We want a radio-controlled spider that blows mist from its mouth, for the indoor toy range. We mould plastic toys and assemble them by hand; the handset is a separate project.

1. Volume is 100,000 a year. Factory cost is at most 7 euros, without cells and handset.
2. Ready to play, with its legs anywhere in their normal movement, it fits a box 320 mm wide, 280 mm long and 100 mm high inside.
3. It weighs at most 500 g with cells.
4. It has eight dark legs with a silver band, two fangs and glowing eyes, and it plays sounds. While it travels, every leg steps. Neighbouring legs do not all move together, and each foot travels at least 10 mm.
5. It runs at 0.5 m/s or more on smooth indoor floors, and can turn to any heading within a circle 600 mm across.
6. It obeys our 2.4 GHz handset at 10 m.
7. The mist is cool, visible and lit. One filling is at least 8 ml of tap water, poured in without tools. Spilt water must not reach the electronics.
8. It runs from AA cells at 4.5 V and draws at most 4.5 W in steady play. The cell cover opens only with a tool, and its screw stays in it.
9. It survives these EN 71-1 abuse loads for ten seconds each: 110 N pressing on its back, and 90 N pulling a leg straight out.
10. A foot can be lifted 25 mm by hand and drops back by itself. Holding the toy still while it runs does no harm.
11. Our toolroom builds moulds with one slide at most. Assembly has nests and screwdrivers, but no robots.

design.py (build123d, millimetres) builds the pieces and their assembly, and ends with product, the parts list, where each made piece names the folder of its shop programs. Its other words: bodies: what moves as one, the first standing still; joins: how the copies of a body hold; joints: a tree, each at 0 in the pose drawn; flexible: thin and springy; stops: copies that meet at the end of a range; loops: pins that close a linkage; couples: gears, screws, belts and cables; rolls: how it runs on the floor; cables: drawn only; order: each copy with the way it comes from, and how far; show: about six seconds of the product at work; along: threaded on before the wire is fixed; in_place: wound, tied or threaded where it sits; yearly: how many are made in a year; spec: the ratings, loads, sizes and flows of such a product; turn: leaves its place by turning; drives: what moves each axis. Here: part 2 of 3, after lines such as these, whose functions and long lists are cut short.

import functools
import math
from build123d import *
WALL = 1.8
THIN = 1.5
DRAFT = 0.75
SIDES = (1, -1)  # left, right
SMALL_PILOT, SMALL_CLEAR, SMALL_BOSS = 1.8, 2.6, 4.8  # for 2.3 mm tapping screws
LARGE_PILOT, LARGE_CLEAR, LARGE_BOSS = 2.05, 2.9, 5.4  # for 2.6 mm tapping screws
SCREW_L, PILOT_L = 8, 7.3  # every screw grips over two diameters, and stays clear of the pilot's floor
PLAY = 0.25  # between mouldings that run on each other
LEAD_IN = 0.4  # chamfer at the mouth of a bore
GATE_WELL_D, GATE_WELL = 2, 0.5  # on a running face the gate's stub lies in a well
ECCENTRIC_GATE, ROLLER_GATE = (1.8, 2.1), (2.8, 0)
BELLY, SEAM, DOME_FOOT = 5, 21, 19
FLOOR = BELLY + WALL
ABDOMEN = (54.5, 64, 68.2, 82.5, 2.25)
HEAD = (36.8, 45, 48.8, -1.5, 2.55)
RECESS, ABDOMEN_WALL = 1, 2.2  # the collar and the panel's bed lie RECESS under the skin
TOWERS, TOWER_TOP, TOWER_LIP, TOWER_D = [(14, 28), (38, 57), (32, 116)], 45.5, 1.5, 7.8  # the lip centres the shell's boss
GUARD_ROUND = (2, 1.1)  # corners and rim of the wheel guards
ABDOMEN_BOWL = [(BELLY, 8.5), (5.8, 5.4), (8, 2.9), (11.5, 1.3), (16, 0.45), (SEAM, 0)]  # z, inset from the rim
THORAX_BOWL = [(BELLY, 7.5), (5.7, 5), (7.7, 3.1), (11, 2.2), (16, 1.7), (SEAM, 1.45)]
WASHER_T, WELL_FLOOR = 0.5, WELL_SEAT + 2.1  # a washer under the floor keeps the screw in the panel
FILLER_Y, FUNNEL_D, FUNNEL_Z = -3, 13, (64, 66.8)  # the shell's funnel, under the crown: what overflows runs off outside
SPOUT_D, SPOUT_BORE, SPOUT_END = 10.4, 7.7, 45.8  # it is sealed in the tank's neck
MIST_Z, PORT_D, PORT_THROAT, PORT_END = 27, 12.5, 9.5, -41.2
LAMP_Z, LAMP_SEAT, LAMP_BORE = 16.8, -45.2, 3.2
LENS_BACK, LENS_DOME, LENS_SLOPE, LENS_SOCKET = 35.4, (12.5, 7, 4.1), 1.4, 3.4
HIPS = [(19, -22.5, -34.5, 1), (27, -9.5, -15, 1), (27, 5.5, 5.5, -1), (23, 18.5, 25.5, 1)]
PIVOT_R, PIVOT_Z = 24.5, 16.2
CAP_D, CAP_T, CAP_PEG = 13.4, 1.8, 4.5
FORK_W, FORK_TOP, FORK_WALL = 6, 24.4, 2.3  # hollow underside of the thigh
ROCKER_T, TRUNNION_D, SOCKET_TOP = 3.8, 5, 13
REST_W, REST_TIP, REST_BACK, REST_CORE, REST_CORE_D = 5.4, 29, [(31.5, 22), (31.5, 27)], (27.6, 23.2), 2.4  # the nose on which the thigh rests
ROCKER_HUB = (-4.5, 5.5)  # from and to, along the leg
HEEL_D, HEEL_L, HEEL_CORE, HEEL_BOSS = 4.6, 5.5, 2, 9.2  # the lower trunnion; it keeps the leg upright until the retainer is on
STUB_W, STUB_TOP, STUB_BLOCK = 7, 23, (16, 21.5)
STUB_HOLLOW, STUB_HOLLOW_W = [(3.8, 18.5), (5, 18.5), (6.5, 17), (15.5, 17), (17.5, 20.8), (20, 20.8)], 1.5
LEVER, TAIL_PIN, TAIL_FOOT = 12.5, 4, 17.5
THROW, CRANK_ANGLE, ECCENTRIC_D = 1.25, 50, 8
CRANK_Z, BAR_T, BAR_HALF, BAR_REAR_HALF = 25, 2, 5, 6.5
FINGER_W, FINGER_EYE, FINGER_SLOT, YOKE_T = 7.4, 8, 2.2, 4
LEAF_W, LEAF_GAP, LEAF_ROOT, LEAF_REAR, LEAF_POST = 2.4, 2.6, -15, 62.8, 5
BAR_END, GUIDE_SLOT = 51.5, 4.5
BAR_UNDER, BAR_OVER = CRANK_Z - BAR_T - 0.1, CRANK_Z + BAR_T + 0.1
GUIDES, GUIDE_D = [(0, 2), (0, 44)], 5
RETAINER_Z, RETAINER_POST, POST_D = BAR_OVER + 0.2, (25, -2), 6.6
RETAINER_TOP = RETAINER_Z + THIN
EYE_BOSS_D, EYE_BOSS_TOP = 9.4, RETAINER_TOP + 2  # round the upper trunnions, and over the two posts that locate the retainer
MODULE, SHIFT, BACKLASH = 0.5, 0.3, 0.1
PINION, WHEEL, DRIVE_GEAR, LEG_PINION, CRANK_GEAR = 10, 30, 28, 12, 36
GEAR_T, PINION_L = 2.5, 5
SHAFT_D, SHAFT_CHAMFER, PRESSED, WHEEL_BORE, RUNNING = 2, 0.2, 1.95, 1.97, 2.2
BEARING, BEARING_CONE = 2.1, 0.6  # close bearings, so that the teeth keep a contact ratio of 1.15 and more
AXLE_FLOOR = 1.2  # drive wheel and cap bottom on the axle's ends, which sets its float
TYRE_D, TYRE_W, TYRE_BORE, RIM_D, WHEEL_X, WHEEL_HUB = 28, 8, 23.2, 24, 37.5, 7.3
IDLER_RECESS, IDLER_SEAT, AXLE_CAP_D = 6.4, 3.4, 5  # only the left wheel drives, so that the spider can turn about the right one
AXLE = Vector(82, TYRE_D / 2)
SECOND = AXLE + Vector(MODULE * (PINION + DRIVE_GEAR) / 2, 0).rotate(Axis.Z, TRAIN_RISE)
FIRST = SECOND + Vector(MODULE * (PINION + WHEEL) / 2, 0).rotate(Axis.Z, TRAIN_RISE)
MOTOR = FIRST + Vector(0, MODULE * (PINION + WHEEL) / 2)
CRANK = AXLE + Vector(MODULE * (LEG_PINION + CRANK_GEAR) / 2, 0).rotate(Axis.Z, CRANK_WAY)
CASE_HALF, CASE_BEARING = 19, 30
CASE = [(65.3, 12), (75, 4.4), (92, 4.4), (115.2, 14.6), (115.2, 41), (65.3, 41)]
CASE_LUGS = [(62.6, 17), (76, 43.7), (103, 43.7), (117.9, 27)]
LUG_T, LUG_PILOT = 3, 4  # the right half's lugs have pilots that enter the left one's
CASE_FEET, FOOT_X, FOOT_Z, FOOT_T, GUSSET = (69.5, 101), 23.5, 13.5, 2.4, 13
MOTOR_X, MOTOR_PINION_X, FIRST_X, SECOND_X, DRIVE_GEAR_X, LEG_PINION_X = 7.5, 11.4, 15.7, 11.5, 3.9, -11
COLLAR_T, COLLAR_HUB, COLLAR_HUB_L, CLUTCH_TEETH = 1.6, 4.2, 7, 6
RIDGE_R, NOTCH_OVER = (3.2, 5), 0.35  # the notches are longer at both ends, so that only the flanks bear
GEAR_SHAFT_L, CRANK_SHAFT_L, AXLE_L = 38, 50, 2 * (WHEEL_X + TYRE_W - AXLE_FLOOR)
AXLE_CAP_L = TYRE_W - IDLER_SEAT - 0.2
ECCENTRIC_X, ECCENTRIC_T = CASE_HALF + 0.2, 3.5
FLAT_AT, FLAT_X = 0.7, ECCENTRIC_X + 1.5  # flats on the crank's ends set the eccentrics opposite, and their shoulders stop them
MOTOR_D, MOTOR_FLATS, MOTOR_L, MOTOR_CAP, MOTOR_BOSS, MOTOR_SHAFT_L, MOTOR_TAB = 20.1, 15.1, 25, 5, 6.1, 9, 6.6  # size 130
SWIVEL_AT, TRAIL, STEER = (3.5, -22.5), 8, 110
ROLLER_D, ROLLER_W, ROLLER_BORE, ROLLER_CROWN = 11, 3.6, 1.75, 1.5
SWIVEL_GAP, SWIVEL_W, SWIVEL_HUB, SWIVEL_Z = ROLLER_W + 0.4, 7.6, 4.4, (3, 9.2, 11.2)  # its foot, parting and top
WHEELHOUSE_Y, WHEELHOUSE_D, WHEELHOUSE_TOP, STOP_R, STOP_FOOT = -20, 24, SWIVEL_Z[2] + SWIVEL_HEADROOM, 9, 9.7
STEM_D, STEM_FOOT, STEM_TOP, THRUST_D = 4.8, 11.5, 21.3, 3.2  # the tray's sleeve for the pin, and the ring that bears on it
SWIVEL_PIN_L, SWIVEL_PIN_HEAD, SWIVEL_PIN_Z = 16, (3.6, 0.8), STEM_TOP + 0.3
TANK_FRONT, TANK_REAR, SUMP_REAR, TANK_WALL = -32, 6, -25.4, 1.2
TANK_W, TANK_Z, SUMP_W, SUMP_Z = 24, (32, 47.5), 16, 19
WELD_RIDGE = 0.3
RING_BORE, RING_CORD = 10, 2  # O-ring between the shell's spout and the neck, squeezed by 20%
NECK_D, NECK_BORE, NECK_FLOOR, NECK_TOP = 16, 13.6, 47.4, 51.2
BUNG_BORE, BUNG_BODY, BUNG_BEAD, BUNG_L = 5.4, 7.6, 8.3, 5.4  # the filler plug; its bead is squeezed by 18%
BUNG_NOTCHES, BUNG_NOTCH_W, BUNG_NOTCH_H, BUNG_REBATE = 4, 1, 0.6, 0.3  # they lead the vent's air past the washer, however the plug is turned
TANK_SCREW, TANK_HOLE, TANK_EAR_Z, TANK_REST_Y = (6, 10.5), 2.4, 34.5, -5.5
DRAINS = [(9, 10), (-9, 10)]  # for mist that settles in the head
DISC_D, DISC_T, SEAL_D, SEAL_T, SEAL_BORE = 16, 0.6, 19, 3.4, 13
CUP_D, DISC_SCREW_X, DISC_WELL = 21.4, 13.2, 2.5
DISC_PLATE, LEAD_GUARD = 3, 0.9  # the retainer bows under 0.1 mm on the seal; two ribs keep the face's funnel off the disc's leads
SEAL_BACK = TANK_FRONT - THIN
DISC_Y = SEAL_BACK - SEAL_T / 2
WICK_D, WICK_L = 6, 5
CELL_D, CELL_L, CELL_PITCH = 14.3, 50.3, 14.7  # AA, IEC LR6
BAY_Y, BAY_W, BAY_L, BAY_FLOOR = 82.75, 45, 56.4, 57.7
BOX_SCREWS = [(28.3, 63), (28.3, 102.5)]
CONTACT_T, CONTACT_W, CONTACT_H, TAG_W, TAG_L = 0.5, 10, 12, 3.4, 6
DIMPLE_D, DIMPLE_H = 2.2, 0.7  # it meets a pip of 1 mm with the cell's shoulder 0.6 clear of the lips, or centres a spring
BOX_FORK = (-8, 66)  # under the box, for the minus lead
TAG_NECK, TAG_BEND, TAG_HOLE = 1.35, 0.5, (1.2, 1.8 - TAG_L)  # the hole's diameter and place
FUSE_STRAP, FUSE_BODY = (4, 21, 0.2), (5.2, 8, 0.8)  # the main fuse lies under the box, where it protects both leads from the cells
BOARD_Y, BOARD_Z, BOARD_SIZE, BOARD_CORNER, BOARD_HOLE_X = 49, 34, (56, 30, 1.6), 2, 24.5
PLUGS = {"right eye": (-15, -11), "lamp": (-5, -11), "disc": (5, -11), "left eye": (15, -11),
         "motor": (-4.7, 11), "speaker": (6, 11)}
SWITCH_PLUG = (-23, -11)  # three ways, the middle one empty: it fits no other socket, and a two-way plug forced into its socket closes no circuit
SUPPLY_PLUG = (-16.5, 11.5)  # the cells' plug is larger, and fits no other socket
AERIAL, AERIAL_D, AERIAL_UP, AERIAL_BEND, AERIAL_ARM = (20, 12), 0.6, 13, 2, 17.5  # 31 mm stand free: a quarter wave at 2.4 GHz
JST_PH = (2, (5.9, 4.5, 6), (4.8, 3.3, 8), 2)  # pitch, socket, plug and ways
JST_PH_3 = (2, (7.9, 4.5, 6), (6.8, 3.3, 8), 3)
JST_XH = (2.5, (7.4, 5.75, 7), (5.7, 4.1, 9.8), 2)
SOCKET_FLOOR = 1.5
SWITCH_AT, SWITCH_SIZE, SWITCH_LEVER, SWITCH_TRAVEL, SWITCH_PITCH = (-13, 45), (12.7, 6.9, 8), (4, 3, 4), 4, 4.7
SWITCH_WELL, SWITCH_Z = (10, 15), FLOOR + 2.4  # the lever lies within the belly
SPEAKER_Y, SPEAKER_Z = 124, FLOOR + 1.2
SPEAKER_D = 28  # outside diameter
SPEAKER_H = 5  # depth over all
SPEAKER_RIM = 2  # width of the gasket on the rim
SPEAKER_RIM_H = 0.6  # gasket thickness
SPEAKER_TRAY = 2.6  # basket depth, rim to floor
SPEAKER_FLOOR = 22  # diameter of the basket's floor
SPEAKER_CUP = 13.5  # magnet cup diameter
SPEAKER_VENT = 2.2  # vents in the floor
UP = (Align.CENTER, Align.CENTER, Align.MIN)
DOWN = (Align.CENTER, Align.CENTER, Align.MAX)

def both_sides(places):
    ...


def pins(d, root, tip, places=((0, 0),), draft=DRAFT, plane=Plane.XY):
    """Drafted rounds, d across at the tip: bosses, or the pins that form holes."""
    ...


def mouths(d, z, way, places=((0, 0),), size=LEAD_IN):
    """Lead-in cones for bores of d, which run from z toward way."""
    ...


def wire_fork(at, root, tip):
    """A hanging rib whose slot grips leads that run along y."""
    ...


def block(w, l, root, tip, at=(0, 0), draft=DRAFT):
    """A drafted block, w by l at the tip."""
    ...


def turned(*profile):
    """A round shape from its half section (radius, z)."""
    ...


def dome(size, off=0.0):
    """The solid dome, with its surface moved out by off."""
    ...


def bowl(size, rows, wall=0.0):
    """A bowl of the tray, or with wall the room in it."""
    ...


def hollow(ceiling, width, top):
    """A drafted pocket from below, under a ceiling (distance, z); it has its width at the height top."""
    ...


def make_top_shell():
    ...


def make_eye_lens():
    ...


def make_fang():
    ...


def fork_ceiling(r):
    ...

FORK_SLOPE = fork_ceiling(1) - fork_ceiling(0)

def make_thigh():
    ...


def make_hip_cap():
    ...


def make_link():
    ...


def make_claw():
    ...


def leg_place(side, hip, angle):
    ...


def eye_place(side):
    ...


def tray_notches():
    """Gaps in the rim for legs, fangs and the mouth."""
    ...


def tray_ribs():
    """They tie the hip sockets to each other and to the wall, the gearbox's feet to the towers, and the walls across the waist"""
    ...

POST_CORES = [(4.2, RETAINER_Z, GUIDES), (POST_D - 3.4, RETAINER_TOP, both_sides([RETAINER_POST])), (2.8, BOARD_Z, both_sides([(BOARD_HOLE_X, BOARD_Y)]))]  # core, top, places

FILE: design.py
def make_belly_tray():
    towers, posts, board = both_sides(TOWERS), both_sides([RETAINER_POST]), both_sides([(BOARD_HOLE_X, BOARD_Y)])
    hips, feet = both_sides([hip[:2] for hip in HIPS]), both_sides([(FOOT_X, y) for y in CASE_FEET])
    wheels, swivel, speaker = both_sides([(WHEEL_X + TYRE_W / 2, AXLE.X)]), [(0, WHEELHOUSE_Y)], [(0, SPEAKER_Y)]
    with BuildPart() as room:
        add([bowl(ABDOMEN, ABDOMEN_BOWL, WALL), bowl(HEAD, THORAX_BOWL, WALL)])
        add(tray_ribs(), mode=Mode.SUBTRACT)
        add(pins(HEEL_BOSS, 4, SOCKET_TOP, hips) + pins(SMALL_BOSS, 4, FOOT_Z, feet) + pins(SPEAKER_D + 2.8, 4, SPEAKER_Z + 1.8, speaker), mode=Mode.SUBTRACT)
        add(pins(WHEELHOUSE_D + 2 * THIN, 4, WHEELHOUSE_TOP + THIN, swivel) + pins(STEM_D, WHEELHOUSE_TOP, STEM_TOP, [SWIVEL_AT]), mode=Mode.SUBTRACT)
        add([block(*[size + 2 * THIN for size in SWITCH_WELL], 4, SWITCH_Z, SWITCH_AT), block(SWITCH_SIZE[1] + 2.8, SWITCH_SIZE[0] + 2.8, 4, SWITCH_Z + 6, SWITCH_AT)], mode=Mode.SUBTRACT)
    with BuildPart() as guard:  # round each wheel
        add(block(TYRE_W + 4.6, TYRE_D + 1, FLOOR - 0.3, BELLY - 2, draft=8))
        fillet(guard.edges().group_by(Axis.Z)[1], GUARD_ROUND[0])
        fillet(guard.edges().group_by(Axis.Z)[0], GUARD_ROUND[1])
    with BuildPart() as tray:
        add([bowl(ABDOMEN, ABDOMEN_BOWL), bowl(HEAD, THORAX_BOWL)])
        add(room.part, mode=Mode.SUBTRACT)
        add([guard.part.moved(Pos(*at)) for at in wheels])
        # hollow screw towers, posts for the retainer and the board, and guides for the bars
        add(pins(TOWER_D, FLOOR - 0.5, TOWER_TOP + TOWER_LIP, towers) + pins(POST_D, FLOOR - 0.5, RETAINER_TOP, posts) + pins(LARGE_BOSS, FLOOR - 0.5, BOARD_Z, board))
        add(pins(GUIDE_D + 2.4, FLOOR - 0.5, BAR_UNDER - 0.05, GUIDES) + pins(GUIDE_D, BAR_UNDER - 1, RETAINER_Z, GUIDES, 0))
        add(pins(LARGE_BOSS + 0.2, TOWER_TOP + 2 * TOWER_LIP, TOWER_TOP, towers, 4), mode=Mode.SUBTRACT)
        add(pins(5.3, 4, TOWER_TOP - THIN, towers) + pins(LARGE_CLEAR, TOWER_TOP + 1, TOWER_TOP - 2, towers, 0), mode=Mode.SUBTRACT)
        for core, top, places in POST_CORES:
            add(pins(core, 4, top - PILOT_L - THIN, places) + pins(SMALL_PILOT - 0.1, top + 1, top - PILOT_L, places, 0.5), mode=Mode.SUBTRACT)
        add(pins(HEEL_D + 0.2, SOCKET_TOP + 1, FLOOR + 0.5, hips, 0.5) + pins(SMALL_PILOT - 0.1, FOOT_Z + 1, FLOOR, feet, 0.5), mode=Mode.SUBTRACT)
        add(mouths(HEEL_D + 0.3, SOCKET_TOP, -1, hips, 0.3), mode=Mode.SUBTRACT)
        # swivel house with the pin's sleeve and two stops for the fork's cheeks
        add(pins(WHEELHOUSE_D, 4, WHEELHOUSE_TOP, swivel), mode=Mode.SUBTRACT)
        add(pins(STEM_D - 0.3, WHEELHOUSE_TOP + 0.2, STEM_FOOT, [SWIVEL_AT]))
        add(pins(BEARING, STEM_FOOT - 1, STEM_TOP + 1, [SWIVEL_AT], 0) + mouths(BEARING, STEM_TOP, -1, [SWIVEL_AT], 0.3), mode=Mode.SUBTRACT)
        for turn, side in (0, 1), (STEER, -1):
            add(block(3.6, THIN, WHEELHOUSE_TOP + 0.2, STOP_FOOT, (side * (SWIVEL_W / 2 + 1.81), STOP_R), 0.5).moved(Pos(*SWIVEL_AT) * Rot(0, 0, turn)))
        # openings for wheels, gear case, switch, spilt water and speaker
        add([block(TYRE_W + 1.6, TYRE_D - 2, 2, 10, at) for at in wheels], mode=Mode.SUBTRACT)
        add(block(2 * CASE_HALF + 0.4, 26.4, 4, FLOOR + 1, (0, 84.8)), mode=Mode.SUBTRACT)
        add([block(SWITCH_SIZE[1] + 0.2, SWITCH_SIZE[0] + 0.2, SWITCH_Z + 7, SWITCH_Z, SWITCH_AT, 0.5), block(*SWITCH_WELL, 4, SWITCH_Z - WALL, SWITCH_AT)], mode=Mode.SUBTRACT)
        add([block(SWITCH_LEVER[1] + 1, SWITCH_LEVER[0] + SWITCH_TRAVEL + 1, 4, SWITCH_Z + 1, SWITCH_AT), *pins(3, 4, FLOOR + 1, DRAINS, 0)], mode=Mode.SUBTRACT)
        add(pins(SPEAKER_D + 0.3, SPEAKER_Z + 3, SPEAKER_Z, speaker) + pins(SPEAKER_D - 4, SPEAKER_Z + 1, FLOOR, speaker), mode=Mode.SUBTRACT)
        with Locations((0, SPEAKER_Y, FLOOR)):
            with HexLocations(2.2, 5, 4):
                Cylinder(1.25, 2 * WALL + 1, mode=Mode.SUBTRACT)
        add(tray_notches(), mode=Mode.SUBTRACT)
    return tray.part


def rocker_hollows():
    return [hollow(STUB_HOLLOW, STUB_HOLLOW_W, 19), *pins(HEEL_CORE, -10, STUB_HOLLOW[0][1], draft=0.5)]


def make_hip_rocker():
    """Turns on upright trunnions. The bar moves its tail pin, and the leg hangs on its stub."""
    under, over, tail, pin_top = SOCKET_TOP + 0.05, RETAINER_Z - 0.3, BAR_UNDER - 0.35, BAR_OVER - 0.1
    (inner, outer), nose_start = STUB_BLOCK, (STUB_TOP - fork_ceiling(0)) / FORK_SLOPE
    (back, front), low, high = ROCKER_HUB, under + 0.4, SEAM - 0.35
    with BuildPart() as rocker:
        with BuildSketch(Plane.XZ):  # hub and tail
            Polygon((-3.2, low), (front + 0.8, low), (front + 0.8, high), (front, high + 0.8), (front - 1.5, over), (back, over), (back, tail),
                    (-LEVER, tail), (-LEVER, TAIL_FOOT + 0.5), (-6.2, 16), align=None)
        extrude(amount=ROCKER_T / 2, both=True)
        with BuildSketch(Plane.XZ):  # nose
            Polygon((outer, PIVOT_Z - 4.6), (PIVOT_R, PIVOT_Z - 4.6), (PIVOT_R + 4.8, PIVOT_Z), *REST_BACK, (REST_TIP, fork_ceiling(REST_TIP) - 0.03),
                    (nose_start, STUB_TOP - 0.03), (outer, STUB_TOP - 0.03), align=None)
            with Locations(REST_CORE):
                Circle(REST_CORE_D / 2, mode=Mode.SUBTRACT)
        extrude(amount=REST_W / 2, both=True)
        with BuildSketch(Plane.XZ):  # the block in the thigh's fork
            Polygon((inner, PIVOT_Z - 5), (outer, PIVOT_Z - 5), (outer, STUB_TOP), (inner + 0.8, STUB_TOP), (inner, STUB_TOP - 0.8), align=None)
            with Locations((PIVOT_R, PIVOT_Z)):
                Circle(4)
        extrude(amount=FORK_W / 2, both=True)
        with BuildSketch(Plane.XY.offset(low)):  # the stub that shows between body and thigh
            Polygon((-2, -ROCKER_T / 2), (1, -STUB_W / 2), (inner + 1.2, -STUB_W / 2), (inner + 1.2, STUB_W / 2), (1, STUB_W / 2), (-2, ROCKER_T / 2), align=None)
        extrude(amount=high - low)
        add(pins(TRUNNION_D, over - 1, EYE_BOSS_TOP + 0.9, draft=0) + pins(TAIL_PIN, TAIL_FOOT, pin_top, [(-LEVER, 0)], 0))
        add(pins(HEEL_D, under - HEEL_L, under, draft=0) + pins(STUB_W - 0.3, under, under + 2, draft=0))  # lower trunnion and thrust collar
        for end, size in ((0, 0, 0), LEAD_IN), ((-LEVER, 0, pin_top), LEAD_IN), ((0, 0, 40), 2 * LEAD_IN):
            chamfer(rocker.edges().filter_by(GeomType.CIRCLE).sort_by_distance(end)[0], size)
        add(rocker_hollows() + pins(CAP_PEG + PLAY, -FORK_W, FORK_W, [(PIVOT_R, PIVOT_Z)], 0, Plane.XZ), mode=Mode.SUBTRACT)
    return rocker.part


def make_side_bar():
    """The left bar, at the middle of its stroke; the right one is the same, turned over."""
    mine = [leg_place(hip[3], hip, hip[2]) * Pos(-LEVER, 0) for hip in HIPS]
    jaw, inner, outer = (ECCENTRIC_D + PLAY) / 2, CASE_HALF + 0.5, CRANK_SHAFT_L / 2 + 0.6 + YOKE_T
    leaves = LEAF_REAR - 2 * LEAF_W - LEAF_GAP
    with BuildPart() as bar:
        with BuildSketch(Plane.XY.offset(0.1)) as plan:
            Polygon((-BAR_HALF, -18), (BAR_HALF, -18), (BAR_HALF, -15), (10, -15), (10, -6), (BAR_HALF, -6), (BAR_HALF, 18), (BAR_REAR_HALF, 24), (BAR_REAR_HALF, BAR_END),
                    (LEAF_ROOT, BAR_END), (LEAF_ROOT, leaves), (outer, leaves), (outer, CRANK.X - jaw), (inner, CRANK.X - jaw), (inner, LEAF_REAR), (LEAF_ROOT - LEAF_POST, LEAF_REAR),
                    (LEAF_ROOT - LEAF_POST, BAR_END - LEAF_POST), (-BAR_REAR_HALF, BAR_END - 2 * LEAF_POST), (-BAR_REAR_HALF, 24), (-BAR_HALF, 18), align=None)
            fillet([plan.vertices().sort_by_distance((*root, 0))[0] for root in ((LEAF_ROOT, BAR_END), (LEAF_ROOT, leaves), (inner, LEAF_REAR))], LEAF_GAP / 2)
            with Locations(((LEAF_ROOT + inner) / 2, leaves + LEAF_W + LEAF_GAP / 2)):
                SlotOverall(inner - LEAF_ROOT, LEAF_GAP, mode=Mode.SUBTRACT)
            for pin in mine:
                with Locations((pin.position.X / 2, pin.position.Y)):
                    Rectangle(abs(pin.position.X), FINGER_W)
            with Locations(*mine):
                SlotCenterToCenter(FINGER_SLOT, FINGER_EYE)
                SlotCenterToCenter(FINGER_SLOT, TAIL_PIN + PLAY, mode=Mode.SUBTRACT)
            with Locations(*GUIDES):
                SlotCenterToCenter(GUIDE_SLOT, GUIDE_D + PLAY, rotation=90, mode=Mode.SUBTRACT)
        extrude(amount=BAR_T)
        with BuildSketch(Plane(((inner + outer) / 2, CRANK.X, BAR_T + 0.1))):  # yoke round the eccentric
            Rectangle(outer - inner, 2 * (jaw + YOKE_T))
            with Locations((-YOKE_T, 0)):
                Rectangle(outer - inner, 2 * jaw, mode=Mode.SUBTRACT)
        extrude(amount=-2 * BAR_T - 0.2, taper=0.5)
    return bar.part


def make_hip_retainer():
    hips, posts, tank = both_sides([hip[:2] for hip in HIPS]), both_sides([RETAINER_POST]), both_sides([TANK_SCREW])
    half = [(13, -23), (15.5, -26.5), (22, -26.5), (30.5, -11), (30.5, 7), (25.5, 22), (8, 22), (7, 49)]
    with BuildPart() as retainer:
        with BuildSketch(Plane.XY.offset(RETAINER_Z)) as plate:
            Polygon(*half, *[(-x, y) for x, y in half[::-1]], align=None)
            fillet(plate.vertices(), 2)
            with Locations((0, -13)):  # window over the fingers, for grease
                RectangleRounded(30, 11, 3, mode=Mode.SUBTRACT)
            with Locations(*both_sides([(SUMP_W / 2 + 1.3, SUMP_REAR)])):  # two horns centre the tank's sump
                RectangleRounded(2.5, 7, 0.8)
        extrude(amount=THIN)
        add(pins(EYE_BOSS_D, RETAINER_Z, EYE_BOSS_TOP, hips + posts))
        add([*pins(SMALL_BOSS, RETAINER_TOP, TANK_EAR_Z, tank), block(14, 1.2, RETAINER_TOP, TANK_Z[0] + 0.3, (0, TANK_REST_Y))])  # the tank rests on the rib
        add(pins(TRUNNION_D + 0.2, 25, 33, hips, 0) + pins(SMALL_CLEAR, 25, 33, posts + GUIDES, 0) + pins(POST_D + 0.1, 25, RETAINER_TOP, posts), mode=Mode.SUBTRACT)
        add(mouths(TRUNNION_D + 0.2, RETAINER_Z, 1, hips, 0.5) + mouths(POST_D + 0.1, RETAINER_Z, 1, posts), mode=Mode.SUBTRACT)
        add(pins(SMALL_PILOT - 0.1, TANK_EAR_Z + 1, RETAINER_Z - 1, tank, 0.5), mode=Mode.SUBTRACT)
    return retainer.part


def make_swivel():
    """A fork for one roller. The pin bottoms in its hub, which leaves the swivel 0.3 of float."""
    foot, parting, top = SWIVEL_Z
    half = [(1.2, -SWIVEL_HUB / 2), (SWIVEL_W / 2, 0.8), (SWIVEL_W / 2, TRAIL + 2.8), (SWIVEL_GAP / 2, TRAIL + 2.8), (SWIVEL_GAP / 2, SWIVEL_HUB / 2)]
    with BuildPart() as swivel:
        with BuildSketch(Plane.XY.offset(parting)) as fork:
            Polygon(*half, *[(-x, y) for x, y in half[::-1]], align=None)
            fillet(fork.vertices(), 0.5)
        extrude(amount=top - parting)
        extrude(fork.sketch, amount=parting - foot, dir=(0, 0, -1), taper=0.5)
        add(pins(THRUST_D, top, STEM_FOOT - 0.02, draft=0))
        add(pins(RUNNING, -SWIVEL_W, SWIVEL_W, [(TRAIL, ROLLER_D / 2)], 0, Plane.YZ), mode=Mode.SUBTRACT)
        add(pins(PRESSED, STEM_FOOT, SWIVEL_PIN_Z - SWIVEL_PIN_L, draft=0) + mouths(PRESSED, STEM_FOOT, -1, size=0.2), mode=Mode.SUBTRACT)
    return swivel.part


def make_swivel_pin():
    with BuildPart() as pin:
        Cylinder(SHAFT_D / 2, SWIVEL_PIN_L, align=DOWN)
        Cylinder(SWIVEL_PIN_HEAD[0] / 2, SWIVEL_PIN_HEAD[1], align=UP)
        ends = pin.edges().filter_by(GeomType.CIRCLE).sort_by(Axis.Z)
        chamfer([ends[0], ends[-1]], SHAFT_CHAMFER)
    return pin.part

def make_roller():
    with BuildPart() as roller:
        Cylinder(ROLLER_D / 2, ROLLER_W, align=UP)
        fillet(roller.edges().filter_by(GeomType.CIRCLE), ROLLER_CROWN)
        Hole(ROLLER_BORE / 2)
        add(pins(GATE_WELL_D, ROLLER_W, ROLLER_W - GATE_WELL, [ROLLER_GATE]), mode=Mode.SUBTRACT)
    return roller.part


# ---- Gearbox: each piece's z is the product's x

def teeth(count, shift):
    """An involute gear of 20 degrees, with a tooth on x."""
    pitch, angle = MODULE * count / 2, math.radians(20)
    base, tip, root = pitch * math.cos(angle), pitch + MODULE * (1 + shift), pitch - MODULE * (1.25 - shift)
    involute = lambda r: math.tan(a := math.acos(min(base / r, 1))) - a
    half = lambda r: math.degrees((MODULE * (math.pi / 2 + 2 * shift * math.tan(angle)) - BACKLASH / 2) / 2 / pitch + involute(pitch) - involute(r))
    at = lambda r, turn: Vector(r, 0).rotate(Axis.Z, turn)
    start, edges = max(base, root), []
    for k in range(count):
        turn, radii = k * 360 / count, [start, (start + tip) / 2, tip]
        for side in SIDES:
            edges.append(Edge.make_three_point_arc(*[at(r, turn + side * half(r)) for r in radii]))
            if root < base:
                edges.append(Edge.make_line(at(root, turn + side * half(base)), at(base, turn + side * half(base))))
        edges.append(Edge.make_line(at(tip, turn - half(tip)), at(tip, turn + half(tip))))
        edges.append(Edge.make_line(at(root, turn + half(start)), at(root, turn + 360 / count - half(start))))
    face = Face(Wire(edges))
    return face if face.normal_at().Z > 0 else -face


def spur(count, shift, length, bore=PRESSED, hub=0):
    """A gear on z = 0; one with a hub goes on its shaft hub first."""
    with BuildPart() as gear:
        with BuildSketch():
            add(teeth(count, shift))
        extrude(amount=length)
        if hub:
            add(pins(COLLAR_HUB, length, length + hub))
            add(pins(bore + 0.1, length + hub, length + 2) + mouths(bore, length + hub, -1), mode=Mode.SUBTRACT)
        Hole(bore / 2)
    return gear.part


def make_motor_pinion():
    with BuildPart() as pinion:
        add(spur(PINION, SHIFT, PINION_L))
        add(mouths(PRESSED, PINION_L, -1, size=0.2), mode=Mode.SUBTRACT)
    return pinion.part


def make_leg_pinion():
    """Its hub bottoms on the collar's, which sets the clutch spring's length."""
    return spur(LEG_PINION, SHIFT, PINION_L, hub=DRIVE_GEAR_X + GEAR_T - COLLAR_HUB_L - LEG_PINION_X - PINION_L)


def make_crank_gear():
    return spur(CRANK_GEAR, -SHIFT, GEAR_T, hub=4)


def make_double_gear():
    with BuildPart() as gear:
        with BuildSketch():
            add(teeth(WHEEL, -SHIFT))
        extrude(amount=-GEAR_T)
        with BuildSketch(Plane.XY.offset(-GEAR_T)):
            add(teeth(PINION, SHIFT))
        extrude(amount=-PINION_L)
        Hole(PRESSED / 2)
        add(mouths(PRESSED, -GEAR_T - PINION_L, 1, size=0.2), mode=Mode.SUBTRACT)
    return gear.part


def clutch_teeth(z, more=0.0, longer=0.0):
    """Ridges with 45 degree flanks, which ride out of their notches when a wheel is held."""
    with BuildPart() as ridge:
        with BuildSketch(Plane.YZ.offset(RIDGE_R[0] - longer)):
            Polygon((-1.2 - more, z + 0.2), (-0.3 - more, z - 0.7 - more), (0.3 + more, z - 0.7 - more), (1.2 + more, z + 0.2), align=None)
        extrude(amount=RIDGE_R[1] - RIDGE_R[0] + 2 * longer)
    return [ridge.solid().rotate(Axis.Z, k * 360 / CLUTCH_TEETH) for k in range(CLUTCH_TEETH)]


def make_drive_gear():
    with BuildPart() as gear:
        add(spur(DRIVE_GEAR, -SHIFT, GEAR_T, COLLAR_HUB + BEARING - SHAFT_D))
        add(clutch_teeth(GEAR_T, 0.05, NOTCH_OVER), mode=Mode.SUBTRACT)
    return gear.part


def make_clutch_collar():
    with BuildPart() as collar:
        Cylinder(5.6, COLLAR_T, align=UP)
        add(pins(COLLAR_HUB - 0.12, 0, -COLLAR_HUB_L, draft=0.5) + clutch_teeth(0))
        Hole(PRESSED / 2)
        add(mouths(PRESSED, -COLLAR_HUB_L, 1, size=0.3), mode=Mode.SUBTRACT)
    return collar.part


def make_eccentric():
    with BuildPart() as eccentric:
        with Locations((THROW, 0)):
            Cylinder(ECCENTRIC_D / 2, ECCENTRIC_T, align=UP)
        add(pins(4.4, ECCENTRIC_T, CRANK_SHAFT_L / 2 - ECCENTRIC_X))
        Hole(PRESSED / 2)
        with BuildSketch(Plane.XY.offset(FLAT_X - ECCENTRIC_X)):  # the bore's flat
            with Locations((0, FLAT_AT)):
                Rectangle(1.6, 0.4, align=(Align.CENTER, Align.MIN))
        extrude(amount=CRANK_SHAFT_L / 2 - FLAT_X)
        add(mouths(PRESSED, 0, 1, size=0.3), mode=Mode.SUBTRACT)
        add(pins(1.6, ECCENTRIC_T, 1.2, [(THROW + 2.1, 0)]) + pins(GATE_WELL_D, 0, GATE_WELL, [ECCENTRIC_GATE]), mode=Mode.SUBTRACT)
    return eccentric.part


def shaft(length):
    with BuildPart() as made:
        Cylinder(SHAFT_D / 2, length)
        chamfer(made.edges().filter_by(GeomType.CIRCLE), SHAFT_CHAMFER)
    return made.part


def make_axle():
    return shaft(AXLE_L)


def make_crank_shaft():
    with BuildPart() as crank:
        add(shaft(CRANK_SHAFT_L))
        with Locations(*[(0, FLAT_AT, side * (FLAT_X + 5)) for side in SIDES]):
            Box(SHAFT_D, 1, 10, align=(Align.CENTER, Align.MIN, Align.CENTER), mode=Mode.SUBTRACT)
    return crank.part


def make_gear_shaft():
    return shaft(GEAR_SHAFT_L)


def make_roller_pin():
    return shaft(SWIVEL_W)


def wheel_body():
    with BuildPart() as wheel:
        add(pins(RIM_D - 0.15, TYRE_W, 0))
        add(pins(RIM_D - 3.2, -1, TYRE_W - THIN), mode=Mode.SUBTRACT)
        add(pins(4.8, TYRE_W - 1, -WHEEL_HUB))
        with PolarLocations(6.5, 4):
            add(block(8.6, 1, TYRE_W - 1, 1.5))
    return wheel.part


def make_drive_wheel():
    with BuildPart() as wheel:
        add(wheel_body())
        add(pins(WHEEL_BORE, -WHEEL_HUB, TYRE_W - AXLE_FLOOR, draft=0) + pins(WHEEL_BORE + 2 * LEAD_IN, -WHEEL_HUB, 0.5) + mouths(WHEEL_BORE - 0.2, 0.5, 1), mode=Mode.SUBTRACT)
    return wheel.part


def make_idler_wheel():
    with BuildPart() as wheel:
        add([wheel_body(), *pins(IDLER_RECESS + 2.6, TYRE_W - 1, IDLER_SEAT - THIN)])
        add(pins(IDLER_RECESS, TYRE_W + 1, IDLER_SEAT), mode=Mode.SUBTRACT)
        add([pins(RUNNING, end, 0, draft=0.5)[0] for end in (-WHEEL_HUB, IDLER_SEAT)], mode=Mode.SUBTRACT)
    return wheel.part


def make_axle_cap():
    with BuildPart() as cap:
        add(pins(AXLE_CAP_D, AXLE_CAP_L, 0))
        add(pins(PRESSED, 0, AXLE_CAP_L - AXLE_FLOOR, draft=0) + mouths(PRESSED, 0, 1, size=0.3), mode=Mode.SUBTRACT)
    return cap.part


def make_tyre():
    with BuildPart() as tyre:
        Cylinder(TYRE_D / 2, TYRE_W, align=UP)
        fillet(tyre.edges().filter_by(GeomType.CIRCLE), 1)
        Hole(TYRE_BORE / 2)  # stretched on by 3%
    return tyre.part


def motor_outline(more=0.0):
    with BuildSketch() as made:
        Circle(MOTOR_D / 2 + more)
        Rectangle(30, MOTOR_FLATS + 2 * more, mode=Mode.INTERSECT)
    return made.sketch


def case_body(side, inset=0.0):
    with BuildPart() as made:
        with BuildSketch() as plan:
            Polygon(*CASE, align=None)
            fillet(plan.vertices(), 4)
            if inset:
                offset(amount=0.1 - inset)
        extrude(amount=CASE_HALF - inset, dir=(0, 0, side), taper=DRAFT)
    return made.part


def case_half(side):
    """A tub that opens at z = 0, with its bearings and feet."""
    inner, face = side * (CASE_HALF - THIN), side * (CASE_HALF - 2 * THIN)
    gears, through = [tuple(FIRST)[:2], tuple(SECOND)[:2]], [tuple(AXLE)[:2], tuple(CRANK)[:2]]
    gear_face = face if side > 0 else inner + 5  # the right half's bearings are deep, and hold the shafts upright while the left one comes down
    with BuildPart() as case:
        add(case_body(side))
        add(case_body(side, THIN), mode=Mode.SUBTRACT)
        add(block(1.2, 35, inner, face, (AXLE.X, 22.7)))  # a rib backs the axle's gussets
        add(pins(5, inner, face, through) + pins(5, inner, gear_face, gears) + pins(5, side * CASE_HALF, side * CASE_BEARING, through[:1]))
        add(pins(4.4, side * CASE_HALF, side * (GEAR_SHAFT_L / 2 + PLAY + 1), gears))
        for x, thick, high in (CASE_HALF - 0.2, 1.4, GUSSET), (CASE_BEARING - 1, 1.2, 4.4):  # gussets over and under the axle's bearing
            with BuildSketch(Plane((AXLE.X, AXLE.Y, side * x))):
                Rectangle(thick, high)
        loft(ruled=True)
        add(pins(BEARING, 0, side * (GEAR_SHAFT_L / 2 + PLAY), gears, 0) + pins(BEARING, 0, side * (CASE_HALF + 1), through, 0), mode=Mode.SUBTRACT)
        add(mouths(BEARING, face, side, through, BEARING_CONE) + mouths(BEARING, gear_face, side, gears, BEARING_CONE), mode=Mode.SUBTRACT)
        add(pins(BEARING, side * (CASE_BEARING + 1), side * (CASE_HALF + 1), through[:1], 0.5), mode=Mode.SUBTRACT)  # the axle runs next to its gears, and bears out here when it is leant on
        if side > 0:
            add(pins(SMALL_BOSS + 1.4, 0, LUG_T, CASE_LUGS))
            add(pins(SMALL_CLEAR, -1, LUG_T + 1, CASE_LUGS, 0) + pins(LUG_PILOT + 0.05, -1, THIN + 0.1, CASE_LUGS, 5), mode=Mode.SUBTRACT)
        else:
            add(pins(SMALL_BOSS + 1.4, 0, -PILOT_L, CASE_LUGS) + pins(LUG_PILOT, 0, THIN, CASE_LUGS, 5))
            add(pins(SMALL_PILOT - 0.1, THIN + 1, -SCREW_L, CASE_LUGS, 0.5), mode=Mode.SUBTRACT)
        for y in CASE_FEET:
            add(block(7, FOOT_T, side * (CASE_HALF - 0.5), side * (FOOT_X + 3), (y, FOOT_Z + FOOT_T / 2 + 0.1), 0.5))
            with BuildSketch(Plane((y, FOOT_Z - 1, side * (FOOT_X + 3)), x_dir=(0, 0, 1), z_dir=(0, 1, 0))):
                SlotCenterToCenter(6, SMALL_CLEAR)
            extrude(amount=FOOT_T + 2, mode=Mode.SUBTRACT)
    return case.part


def make_left_case():
    wall, reach = Plane((*tuple(MOTOR)[:2], CASE_HALF - THIN)), 15
    with BuildPart() as case:
        add(case_half(1))
        with BuildPart(mode=Mode.PRIVATE) as saddle:  # it centres the motor's front against the mesh, and three ribs keep the motor in the cradle
            with BuildSketch(wall):
                add(motor_outline(1.3))
                with Locations((0, MOTOR_FLATS / 2 + 1.2)):
                    Rectangle(15, 2)
                with Locations((0, -3.5)):
                    Rectangle(30, 10, align=(Align.CENTER, Align.MAX), mode=Mode.SUBTRACT)
            extrude(amount=reach, dir=(0, 0, -1), taper=0.5)
            with BuildSketch(wall):
                add(motor_outline(-0.04))  # 0.05 clear at the can's front
            extrude(amount=reach, dir=(0, 0, -1), taper=-0.5, mode=Mode.SUBTRACT)
            ribs = [(4, 1, (side * (MOTOR_D / 2 - 1.5), 0)) for side in SIDES] + [(1, 4, (0, MOTOR_FLATS / 2 - 1.5))]
            add([block(w, l, CASE_HALF - THIN, MOTOR_X + 0.05, (MOTOR.X + x, MOTOR.Y + y), 0.5) for w, l, (x, y) in ribs])
        add(saddle.part)
    return case.part


def make_right_case():
    floor = Plane((*tuple(MOTOR)[:2], THIN - CASE_HALF))
    with BuildPart() as case:
        add(case_half(-1))
        with BuildSketch(floor):  # cradle for the motor's can
            add(motor_outline(1.3))
            with Locations((0, MOTOR_FLATS / 2 + 1.2)):
                Rectangle(15, 2)
        extrude(amount=12, taper=0.5)
        with BuildSketch(floor.offset(12)):
            add(motor_outline(0.12))
        extrude(amount=-12, taper=0.5, mode=Mode.SUBTRACT)
        with BuildSketch(floor):  # rear bearing and terminals
            Circle(MOTOR_BOSS / 2 + 0.1)
            with GridLocations(2 * MOTOR_TAB, 0, 2, 1):
                Rectangle(3, 4)
        extrude(amount=-THIN, mode=Mode.SUBTRACT)
    return case.part


# ---- Mist unit

def tank_plane(y):
    """Looks rearward; its x is the product's -x and its y is up."""
    return Plane((0, y, 0), x_dir=(-1, 0, 0), z_dir=(0, 1, 0))


def tank_outline(part, inset=0.0):
    w, under, over = (TANK_W, *TANK_Z) if part == "main" else (SUMP_W, SUMP_Z, TANK_Z[0] + 6)
    with BuildSketch() as made:
        with Locations((0, (under + over) / 2)):
            RectangleRounded(w - 2 * inset, over - under - 2 * inset, 4 - inset)
    return made.sketch


def tank_body(inset=0.0):
    with BuildPart() as made:
        for part, rear in ("main", TANK_REAR), ("sump", SUMP_REAR):
            with BuildSketch(tank_plane(TANK_FRONT)):
                add(tank_outline(part, inset))
            extrude(amount=rear - inset - TANK_FRONT, taper=DRAFT)
    return made.part


def tank_holes():
    """The seat of the O-ring, the way for the shell's spout, and the ear's holes."""
    axis = [(0, FILLER_Y)]
    return (pins(NECK_BORE, NECK_TOP + 1, NECK_FLOOR, axis, 0.5) + mouths(NECK_BORE, NECK_TOP, -1, axis) + pins(SPOUT_D + 0.6, NECK_TOP, TANK_Z[1] - 3, axis)
            + pins(TANK_HOLE, NECK_TOP + 3, TANK_EAR_Z - 1, both_sides([TANK_SCREW]), 0))


def make_tank():
    with BuildPart() as tank:
        add([tank_body(), *pins(NECK_D, TANK_Z[1] - 1, NECK_TOP, [(0, FILLER_Y)])])
        add(tank_body(TANK_WALL), mode=Mode.SUBTRACT)
        split(bisect_by=tank_plane(TANK_FRONT + WELD_RIDGE))
        with BuildSketch(tank_plane(TANK_REAR - 0.5)):  # ear
            with Locations((0, TANK_EAR_Z + 0.8)):
                Rectangle(2 * TANK_SCREW[0] + 6, 1.6)
        extrude(amount=TANK_SCREW[1] + 3.5 - TANK_REAR, taper=0.5)
        add(tank_holes(), mode=Mode.SUBTRACT)
    return tank.part


def weld_ridge():
    """The energy director, drawn as moulded: the weld melts it and closes the gap"""
    with BuildPart() as ridge:
        for inset, taper, mode in (0.25, 35, Mode.ADD), (TANK_WALL - 0.25, -35, Mode.SUBTRACT):
            for part in "main", "sump":
                with BuildSketch(tank_plane(TANK_FRONT)):
                    add(tank_outline(part, inset))
                extrude(amount=WELD_RIDGE, taper=taper, mode=mode)
    return ridge.part


def make_tank_front():
    axis, screws, plane = [(0, MIST_Z)], both_sides([(DISC_SCREW_X, MIST_Z)]), tank_plane(0)
    with BuildPart() as front:
        with BuildSketch(tank_plane(TANK_FRONT)):
            add([tank_outline("main"), tank_outline("sump")])
            with Locations(*axis):
                Circle(CUP_D / 2 + 0.1)
                SlotCenterToCenter(2 * DISC_SCREW_X, SMALL_BOSS + 2.8)
        extrude(amount=-THIN)
        with BuildSketch(tank_plane(TANK_FRONT)):  # tongue that locates it for the weld
            add([tank_outline(part, TANK_WALL + 0.08) for part in ("main", "sump")])
            add([tank_outline(part, TANK_WALL + 1.1) for part in ("main", "sump")], mode=Mode.SUBTRACT)
        extrude(amount=THIN)
        add([weld_ridge(), *pins(SMALL_BOSS + 2.4, TANK_FRONT, TANK_FRONT + DISC_WELL, screws, plane=plane)])
        add(pins(CUP_D - 0.1, SEAL_BACK, SEAL_BACK - SEAL_T, axis, plane=plane) + pins(WICK_D + 2.7, TANK_FRONT, SUMP_REAR - 2.7, axis, plane=plane))
        add(pins(SEAL_D, SEAL_BACK - SEAL_T - 1, SEAL_BACK, axis, plane=plane) + pins(WICK_D + 0.3, SEAL_BACK - 1, SUMP_REAR, axis, 0.5, plane), mode=Mode.SUBTRACT)
        add(pins(SMALL_BOSS, SEAL_BACK, SEAL_BACK + DISC_WELL, screws, plane=plane) + pins(SMALL_CLEAR, SEAL_BACK, SUMP_REAR, screws, 0, plane), mode=Mode.SUBTRACT)  # outside the water
    return front.part


def make_disc_retainer():
    screws = both_sides([(DISC_SCREW_X, 0)])
    with BuildPart() as retainer:
        with BuildSketch():
            Circle(CUP_D / 2)
            SlotCenterToCenter(2 * DISC_SCREW_X, SMALL_BOSS - 0.1)
            Circle(PORT_THROAT / 2, mode=Mode.SUBTRACT)
            SlotCenterPoint((0, 5), (0, 6), 3, mode=Mode.SUBTRACT)  # for the disc's leads; the seal is backed all round
        extrude(amount=DISC_PLATE)
        add([block(1, 4, DISC_PLATE, DISC_PLATE + LEAD_GUARD, (side * 2.1, CUP_D / 2 - 2.6)) for side in SIDES])
        add(pins(SMALL_BOSS - 0.3, 0, -SEAL_T - DISC_WELL, screws))
        add(pins(SMALL_PILOT - 0.1, -SEAL_T - DISC_WELL - 1, DISC_PLATE + 1, screws, 0.5), mode=Mode.SUBTRACT)
    return retainer.part


def make_disc_seal():
    with BuildPart() as seal:
        Cylinder(SEAL_D / 2, SEAL_T + 0.6)  # squeezed by 15%
        fillet(seal.edges().filter_by(GeomType.CIRCLE), 0.6)
        Cylinder(SEAL_BORE / 2, 2 * SEAL_T, mode=Mode.SUBTRACT)
        Cylinder(DISC_D / 2, DISC_T, mode=Mode.SUBTRACT)
    return seal.part


def make_filler_plug():
    """A sleeve on the crown's spigot, captive between the shoulder and a screwed washer."""
    bore, body, bead = BUNG_BORE / 2, BUNG_BODY / 2, BUNG_BEAD / 2
    with BuildPart() as plug:
        with BuildSketch(Plane.XZ):
            Polygon((bore, 0), (body - 0.2, 0), (bead, 1.4), (bead, 2.6), (body, 3.4), (body, BUNG_L), (bore, BUNG_L), align=None)
        revolve(axis=Axis.Z)
        Cylinder(bore + BUNG_REBATE, BUNG_NOTCH_H, align=UP, mode=Mode.SUBTRACT)
        with PolarLocations(bore, BUNG_NOTCHES):
            Box(bead, BUNG_NOTCH_W, BUNG_NOTCH_H, align=UP, mode=Mode.SUBTRACT)
    return plug.part


def make_o_ring():
    with BuildPart() as ring:
        Torus((RING_BORE + RING_CORD) / 2, RING_CORD / 2)
    return ring.part


def make_mist_disc():
    with BuildPart() as disc:
        Cylinder(DISC_D / 2, DISC_T)
        Cylinder(4, DISC_T, align=UP, mode=Mode.SUBTRACT)  # inside the ceramic ring
        with PolarLocations(1, 6):
            Hole(0.2)
    return disc.part


def make_wick():
    with BuildPart() as wick:
        Cylinder(WICK_D / 2, WICK_L, align=UP)
    return wick.part


# ---- Springs: wire, outside diameter, active coils, free length and fitted length
CLUTCH_SPRING = (0.5, 5.8, 5, 16, DRIVE_GEAR_X - LEG_PINION_X - PINION_L)
CLUTCH_SLIP = 0.035  # N m, from the spring's 5.1 N at a friction of 0.2: over twice the running torque, and under the motor's stall up to a friction of 0.4
WICK_SPRING = (0.25, 5.5, 4, 6.5, SUMP_REAR - TANK_WALL - DISC_Y - DISC_T / 2 - WICK_L)
CELL_SPRING = (0.45, 4.8, 3.5, 7.2, BAY_L - 2 * CONTACT_T - DIMPLE_H - CELL_L)


def coil(wire, outer, coils, free, fitted):
    with BuildPart() as spring:
        Cylinder(outer / 2, fitted, align=UP)
        Hole(outer / 2 - wire)
    return spring.part


def make_clutch_spring():
    return coil(*CLUTCH_SPRING)


def make_wick_spring():
    return coil(*WICK_SPRING)


def make_cell_spring():
    return coil(*CELL_SPRING)


# ---- Electrics

CONTACTS = [(-CELL_PITCH, CONTACT_W), (CELL_PITCH / 2, CONTACT_W + CELL_PITCH)]  # x and width on the front wall


def make_battery_box():
    under = BAY_FLOOR - THIN
    with BuildPart() as box:
        with BuildSketch(Plane((0, BAY_Y, BAY_FLOOR))):
            RectangleRounded(BAY_W + 3.6, BAY_L + 3.6, 2)
        extrude(amount=30, taper=0.5)
        add(dome(ABDOMEN, -ABDOMEN_WALL - 0.15), mode=Mode.INTERSECT)  # the rim follows the shell
        add(block(BAY_W, BAY_L, 95, BAY_FLOOR, (0, BAY_Y), 0.5), mode=Mode.SUBTRACT)
        with BuildSketch(Plane.XY.offset(under)):
            with Locations((0, BAY_Y)):
                RectangleRounded(BAY_W + 3.6, BAY_L + 3.6, 2)
            with Locations(*[(0, y) for _, y in BOX_SCREWS]):
                SlotCenterToCenter(2 * BOX_SCREWS[0][0], 6.5)
            with Locations(*both_sides(BOX_SCREWS)):
                Circle(SMALL_CLEAR / 2, mode=Mode.SUBTRACT)
        extrude(amount=THIN)
        add([block(1, 30, BAY_FLOOR, BAY_FLOOR + 3, (side * CELL_PITCH / 2, BAY_Y)) for side in SIDES])  # ribs between the cells
        add(wire_fork(BOX_FORK, under, under - 4))
        for end in Pos(0, BAY_Y), Pos(0, BAY_Y) * Rot(0, 0, 180):
            for x, width in CONTACTS:  # each contact slides down between two lipped ribs, and its tag passes the floor
                for side in SIDES:
                    with BuildSketch(Plane(end * Pos(x + side * (width + PLAY) / 2, -BAY_L / 2, BAY_FLOOR))):
                        Polygon(*[(side * u, v) for u, v in [(0, -0.4), (1.3, -0.4), (1.3, 1.6), (-1, 1.6), (-1, CONTACT_T + 0.15), (0, CONTACT_T + 0.15)]][::side], align=None)
                    extrude(amount=2.9)
                add(block(TAG_W + 0.6, 1.1, under - 1, BAY_FLOOR + 0.01, (x, 0.55 - BAY_L / 2), 0).moved(end), mode=Mode.SUBTRACT)
    return box.part


def contact_outline(width):
    """Corners (x, y, radius); y = 0 stands on the box's floor."""
    tag = [(-TAG_W / 2, 0, 0.3), (-TAG_W / 2, -TAG_L, 0.8), (TAG_W / 2, -TAG_L, 0.8), (TAG_W / 2, 0, 0.3)]
    return [(-width / 2, 0, 0.5), *tag, (width / 2, 0, 0.5), (width / 2, CONTACT_H, 1.5), (-width / 2, CONTACT_H, 1.5)]


def dimples(width):
    """One on the axis of each cell that the contact meets."""
    return [(x, CELL_D / 2) for x in sorted({(CONTACT_W - width) / 2, (width - CONTACT_W) / 2})]


def contact_blank(width, lead):
    corners = contact_outline(width)
    with BuildPart() as plate:
        with BuildSketch() as flat:
            Polygon(*[corner[:2] for corner in corners], align=None)
            for x, y, radius in corners:
                fillet(flat.vertices().sort_by_distance((x, y, 0))[0], radius)
            if lead:
                with Locations((0, TAG_HOLE[1])):
                    Circle(TAG_HOLE[0] / 2, mode=Mode.SUBTRACT)
        extrude(amount=CONTACT_T)
        add(pins(DIMPLE_D, 0, -DIMPLE_H, dimples(width), 45))
        add(pins(DIMPLE_D, CONTACT_T, CONTACT_T - DIMPLE_H, dimples(width), 45), mode=Mode.SUBTRACT)
    return plate.part


TAG_ARC = math.pi / 2 * (TAG_BEND + CONTACT_T / 2)
TAG_FOLD = Pos(0, -TAG_NECK, CONTACT_T + TAG_BEND) * Rot(-90, 0, 0) * Pos(0, TAG_NECK + TAG_ARC, -CONTACT_T - TAG_BEND)  # from the blank to the bent tag


def contact(width, lead):
    """As fitted: the tag is bent out under the box's wall."""
    blank = contact_blank(width, lead)
    with BuildPart() as plate:
        add(blank)
        split(bisect_by=Plane.XZ.offset(TAG_NECK), keep=Keep.BOTTOM)
        revolve(plate.faces().sort_by(Axis.Y)[0], Axis((0, -TAG_NECK, CONTACT_T + TAG_BEND), (-1, 0, 0)), 90)
        add(split(blank, Plane.XZ.offset(TAG_NECK + TAG_ARC), mode=Mode.PRIVATE).moved(TAG_FOLD))
    return plate.part


def make_end_contact():
    return contact(CONTACTS[0][1], True)


def make_bridge_contact():
    return contact(CONTACTS[1][1], False)


def make_board():
    with BuildPart() as board:
        with BuildSketch():
            RectangleRounded(*BOARD_SIZE[:2], BOARD_CORNER)
            with GridLocations(2 * BOARD_HOLE_X, 0, 2, 1):
                Circle(1.35, mode=Mode.SUBTRACT)
            with Locations(AERIAL):
                Circle(AERIAL_D / 2 + 0.05, mode=Mode.SUBTRACT)
        extrude(amount=BOARD_SIZE[2])
    return board.part


def make_aerial():
    with BuildPart() as aerial:
        with BuildLine(Plane.YZ) as path:
            FilletPolyline((0, 0), (0, AERIAL_UP + AERIAL_BEND), (AERIAL_BEND + AERIAL_ARM, AERIAL_UP + AERIAL_BEND), radius=AERIAL_BEND)
        with BuildSketch():
            Circle(AERIAL_D / 2)
        sweep(path=path.line)
    return aerial.part


# ---- Bought parts

def header(pitch, size, plug, ways):
    with BuildPart() as socket:
        Box(*size, align=UP)
        with BuildSketch(Plane.XY.offset(SOCKET_FLOOR)):
            Rectangle(*plug[:2])
            Rectangle(1, size[1], align=(Align.CENTER, Align.MIN))  # keyway
        extrude(amount=size[2], mode=Mode.SUBTRACT)
        with GridLocations(pitch, 0, ways, 1):
            Hole(0.6)
    return socket.part


def crimp_housing(pitch, size, plug, ways):
    with BuildPart() as housing:
        with BuildSketch(Plane.XY.offset(SOCKET_FLOOR)):
            Rectangle(plug[0] + 0.03, plug[1] + 0.03)  # friction lock
            Rectangle(0.9, size[1] / 2, align=(Align.CENTER, Align.MIN))  # key
        extrude(amount=plug[2] - SOCKET_FLOOR)
        with Locations((0, 0, plug[2])):
            Box(*size[:2], 1.2, align=DOWN)
        with GridLocations(pitch, 0, ways, 1):
            Hole(0.6)
    return housing.part


def make_socket():
    return header(*JST_PH)


def make_plug():
    return crimp_housing(*JST_PH)


def make_switch_socket():
    return header(*JST_PH_3)


def make_switch_plug():
    return crimp_housing(*JST_PH_3)


def make_supply_socket():
    return header(*JST_XH)


def make_supply_plug():
    return crimp_housing(*JST_XH)


def make_main_fuse():
    """It runs rearward from the plus contact's tag, with its upper face on z = 0."""
    with BuildPart() as fuse:
        with Locations((0, FUSE_STRAP[1] / 2, 0)):
            Box(*FUSE_STRAP, align=DOWN)
            Box(*FUSE_BODY, align=DOWN)
    return fuse.part


def make_motor():
    with BuildPart() as motor:
        with BuildSketch():
            add(motor_outline())
        extrude(amount=MOTOR_CAP - MOTOR_L)
        fillet(motor.faces().sort_by(Axis.Z)[-1].edges(), 0.9)
        with BuildSketch(Plane.XY.offset(MOTOR_CAP - MOTOR_L)):  # plastic end cap
            add(motor_outline(-0.5))
        extrude(amount=-MOTOR_CAP)
        Cylinder(MOTOR_BOSS / 2, 1.6, align=UP)
        Cylinder(SHAFT_D / 2 + 0.02, 5.2, mode=Mode.SUBTRACT)
        with Locations((0, 0, -MOTOR_L)):
            Cylinder(MOTOR_BOSS / 2, 1.5, align=DOWN)
            with GridLocations(2 * MOTOR_TAB, 0, 2, 1):
                Box(0.4, 2, 3, align=DOWN)
    return motor.part


def make_motor_shaft():
    with BuildPart() as made:
        with Locations((0, 0, MOTOR_SHAFT_L)):
            Cylinder(SHAFT_D / 2, MOTOR_SHAFT_L + 2.5, align=DOWN)
        chamfer(made.edges().group_by(Axis.Z)[-1], 0.2)
    return made.part


def make_speaker_basket():
    a, b, g = SPEAKER_D / 2 - SPEAKER_RIM - 0.8, SPEAKER_FLOOR / 2, -SPEAKER_RIM_H
    with BuildPart() as basket:
        with BuildSketch(Plane.XZ):  # 0.5 mm sheet, pressed to a tray with a flat rim
            with BuildLine():
                Polyline((0, -SPEAKER_TRAY), (b, -SPEAKER_TRAY), (a, g), (SPEAKER_D / 2, g), (SPEAKER_D / 2, g - 0.5), (a + 0.5, g - 0.5), (b + 0.4, -SPEAKER_TRAY - 0.5), (0, -SPEAKER_TRAY - 0.5), close=True)
            make_face()
        revolve(axis=Axis.Z)
        with PolarLocations((SPEAKER_CUP + SPEAKER_FLOOR) / 4, 6):
            Cylinder(SPEAKER_VENT / 2, 100, mode=Mode.SUBTRACT)
        with Locations((0, 0, -SPEAKER_H)):
            Cylinder(SPEAKER_CUP / 2, SPEAKER_H - SPEAKER_TRAY, align=(Align.CENTER, Align.CENTER, Align.MIN))  # the magnet in its cup
        fillet(basket.edges().group_by(Axis.Z)[0], 0.5)
    return basket.part


def make_speaker_cone():
    a, g, c = SPEAKER_D / 2 - SPEAKER_RIM, -SPEAKER_RIM_H, SPEAKER_CUP * 0.36
    roll, low = 0.07 * SPEAKER_D, -SPEAKER_TRAY + 0.6
    with BuildPart() as cone:
        with BuildSketch(Plane.XZ):  # rim, roll, cone and dome: one curve drawn twice, 0.25 mm apart
            with BuildLine():
                for up in (0, 0.25):
                    Line((a - 0.02, g + up), (a - 0.8, g + up))
                    ThreePointArc((a - 0.8, g + up), (a - 0.8 - roll / 2, g + up + 0.1 * roll), (a - 0.8 - roll, g + up))
                    Line((a - 0.8 - roll, g + up), (c, low + up))
                    ThreePointArc((c, low + up), (c / 2, low + up + 0.19 * c), (0, low + up + 0.25 * c))
                Line((a - 0.02, g), (a - 0.02, g + 0.25))
                Line((0, low + 0.25 * c), (0, low + 0.25 * c + 0.25))
            make_face()
        revolve(axis=Axis.Z)
    return cone.part


def make_speaker_gasket():
    with BuildPart() as gasket:
        Cylinder(SPEAKER_D / 2, SPEAKER_RIM_H, align=(Align.CENTER, Align.CENTER, Align.MAX))
        Cylinder(SPEAKER_D / 2 - SPEAKER_RIM, SPEAKER_RIM_H, align=(Align.CENTER, Align.CENTER, Align.MAX), mode=Mode.SUBTRACT)
    return gasket.part


def make_speaker_terminals():
    wide = (SPEAKER_FLOOR - SPEAKER_CUP) / 2 - 0.6
    with BuildPart() as terminals:
        with Locations((0, -(SPEAKER_FLOOR + SPEAKER_CUP) / 4, -SPEAKER_TRAY - 0.5)):
            Box(SPEAKER_CUP * 0.38, wide, 0.6, align=(Align.CENTER, Align.CENTER, Align.MAX))
        with Locations((-SPEAKER_CUP * 0.1, -(SPEAKER_FLOOR + SPEAKER_CUP) / 4, -SPEAKER_TRAY - 1.1), (SPEAKER_CUP * 0.1, -(SPEAKER_FLOOR + SPEAKER_CUP) / 4, -SPEAKER_TRAY - 1.1)):
            Cylinder(min(wide, SPEAKER_CUP * 0.2) * 0.4, 0.2, align=(Align.CENTER, Align.CENTER, Align.MAX))  # solder
    return terminals.part


def make_switch():
    with BuildPart() as switch:
        Box(*SWITCH_SIZE, align=UP)
        with Locations((0, 0, SWITCH_SIZE[2])):
            Box(SWITCH_LEVER[0] + SWITCH_TRAVEL + 0.2, SWITCH_LEVER[1] + 0.2, 2, mode=Mode.SUBTRACT)
        with GridLocations(SWITCH_PITCH, 0, 3, 1):
            Box(1.2, 0.4, 3.2, align=DOWN)
    return switch.part


def make_switch_lever():
    with BuildPart() as lever:
        with Locations((-SWITCH_TRAVEL / 2, 0, SWITCH_SIZE[2] - 0.95)):
            Box(*SWITCH_LEVER[:2], SWITCH_LEVER[2] + 0.95, align=UP)
    return lever.part


def make_lamp():
    with BuildPart() as lamp:
        Cylinder(1.9, 1, align=UP)
        Cylinder(1.5, 5.16, align=UP)
        fillet(lamp.edges().group_by(Axis.Z)[-1], 1.45)
        with GridLocations(2.54, 0, 2, 1):
            Box(0.5, 0.5, 3, align=DOWN)
    return lamp.part


def make_cell():
    r = CELL_D / 2
    return turned((0, 0), (r - 0.4, 0), (r, 0.5), (r, CELL_L - 1.7), (r - 0.4, CELL_L - 1.2), (2.55, CELL_L - 1.2), (2.55, CELL_L), (0, CELL_L))


def tapping(d, length, head, high):
    with BuildPart() as screw:
        add(turned((0, -length), (0.25, -length), (d / 2, 0.8 * d - length), (d / 2, 0), (head / 2, 0), (head / 2, 0.57 * high), (0.33 * head, high), (0, high)))
        with Locations((0, 0, high)):
            for turn in 0, 90:  # cross recess
                Box(0.5 * head, 0.5, 1, rotation=(0, 0, turn), align=DOWN, mode=Mode.SUBTRACT)
    return screw.part


def make_small_screw():
    return tapping(2.3, SCREW_L, 4.4, 1.91)


def make_large_screw():
    return tapping(2.6, SCREW_L, 4.9, 2.16)


def make_washer():
    return turned((1.6, 0), (3.5, 0), (3.5, WASHER_T), (1.6, WASHER_T))


def make_retaining_washer():
    return turned((1.35, 0), (2.5, 0), (2.5, WASHER_T), (1.35, WASHER_T))


# ---- Places

def across(x, place, turn=0.0):
    """On a shaft that lies along x."""
    return Plane.YZ.location * Pos(*tuple(place)[:2], x) * Rot(0, 0, turn)


def meshed(turn, count, place, other_count, other_place):
    """The turn at which a gear's teeth stand in the gaps of its mate's."""
    way = math.degrees(math.atan2((other_place - place).Y, (other_place - place).X))
    return way + 180 - (180 - count * (way - turn)) / other_count


SECOND_TURN = meshed(0, DRIVE_GEAR, AXLE, PINION, SECOND)
FIRST_TURN = meshed(SECOND_TURN, WHEEL, SECOND, PINION, FIRST)

MOTOR_TURN = meshed(FIRST_TURN, WHEEL, FIRST, PINION, MOTOR)
CRANK_TURN = meshed(0, LEG_PINION, AXLE, CRANK_GEAR, CRANK)
OVER, FORWARD, REARWARD = Rot(180, 0, 0), Rot(90, 0, 0), Rot(-90, 0, 0)  # where a piece's z points
WHEELS = [across(WHEEL_X, AXLE), across(-WHEEL_X, AXLE) * OVER]
BAY_ENDS = [Pos(0, BAY_Y) * Rot(0, 0, turn) * Pos(0, CONTACT_T - BAY_L / 2) for turn in (0, 180)]
FUSE = BAY_ENDS[0] * Pos(CONTACTS[0][0], -4.3, BAY_FLOOR - TAG_NECK - TAG_BEND - CONTACT_T)  # flat against the tag's underside
ROLLER = Vector(SWIVEL_AT[1] + TRAIL, ROLLER_D / 2)
EYE_LAMPS = [eye_place(side) * Pos(0, 0, -LENS_SOCKET - 1) for side in SIDES]
MIST_LAMP = Pos(0, LAMP_SEAT + 1, LAMP_Z) * FORWARD
SOCKETS = [Pos(x, BOARD_Y + y, BOARD_Z + BOARD_SIZE[2]) for x, y in PLUGS.values()]
SUPPLY = Pos(SUPPLY_PLUG[0], BOARD_Y + SUPPLY_PLUG[1], BOARD_Z + BOARD_SIZE[2])
SWITCH_SOCKET = Pos(SWITCH_PLUG[0], BOARD_Y + SWITCH_PLUG[1], BOARD_Z + BOARD_SIZE[2])
SPEAKER = Pos(0, SPEAKER_Y, SPEAKER_Z) * OVER
SWITCH = Pos(*SWITCH_AT, SWITCH_Z + SWITCH_SIZE[2]) * Rot(0, 0, 90) * OVER

if __name__ == "__main__":
    thigh, link, claw, cap, rocker, fang, lens = make_thigh(), make_link(), make_claw(), make_hip_cap(), make_hip_rocker(), make_fang(), make_eye_lens()
    bar, eccentric, double_gear, gear_shaft = make_side_bar(), make_eccentric(), make_double_gear(), make_gear_shaft()
    tyre, lamp, cell, cell_spring = make_tyre(), make_lamp(), make_cell(), make_cell_spring()
    end_contact, bridge_contact, small, large = make_end_contact(), make_bridge_contact(), make_small_screw(), make_large_screw()
    socket, housing = make_socket(), make_plug()
    assembly = Compound(children=[
        Location() * make_belly_tray(),  # Belly tray-1
        Location() * make_top_shell(),  # Top shell-1
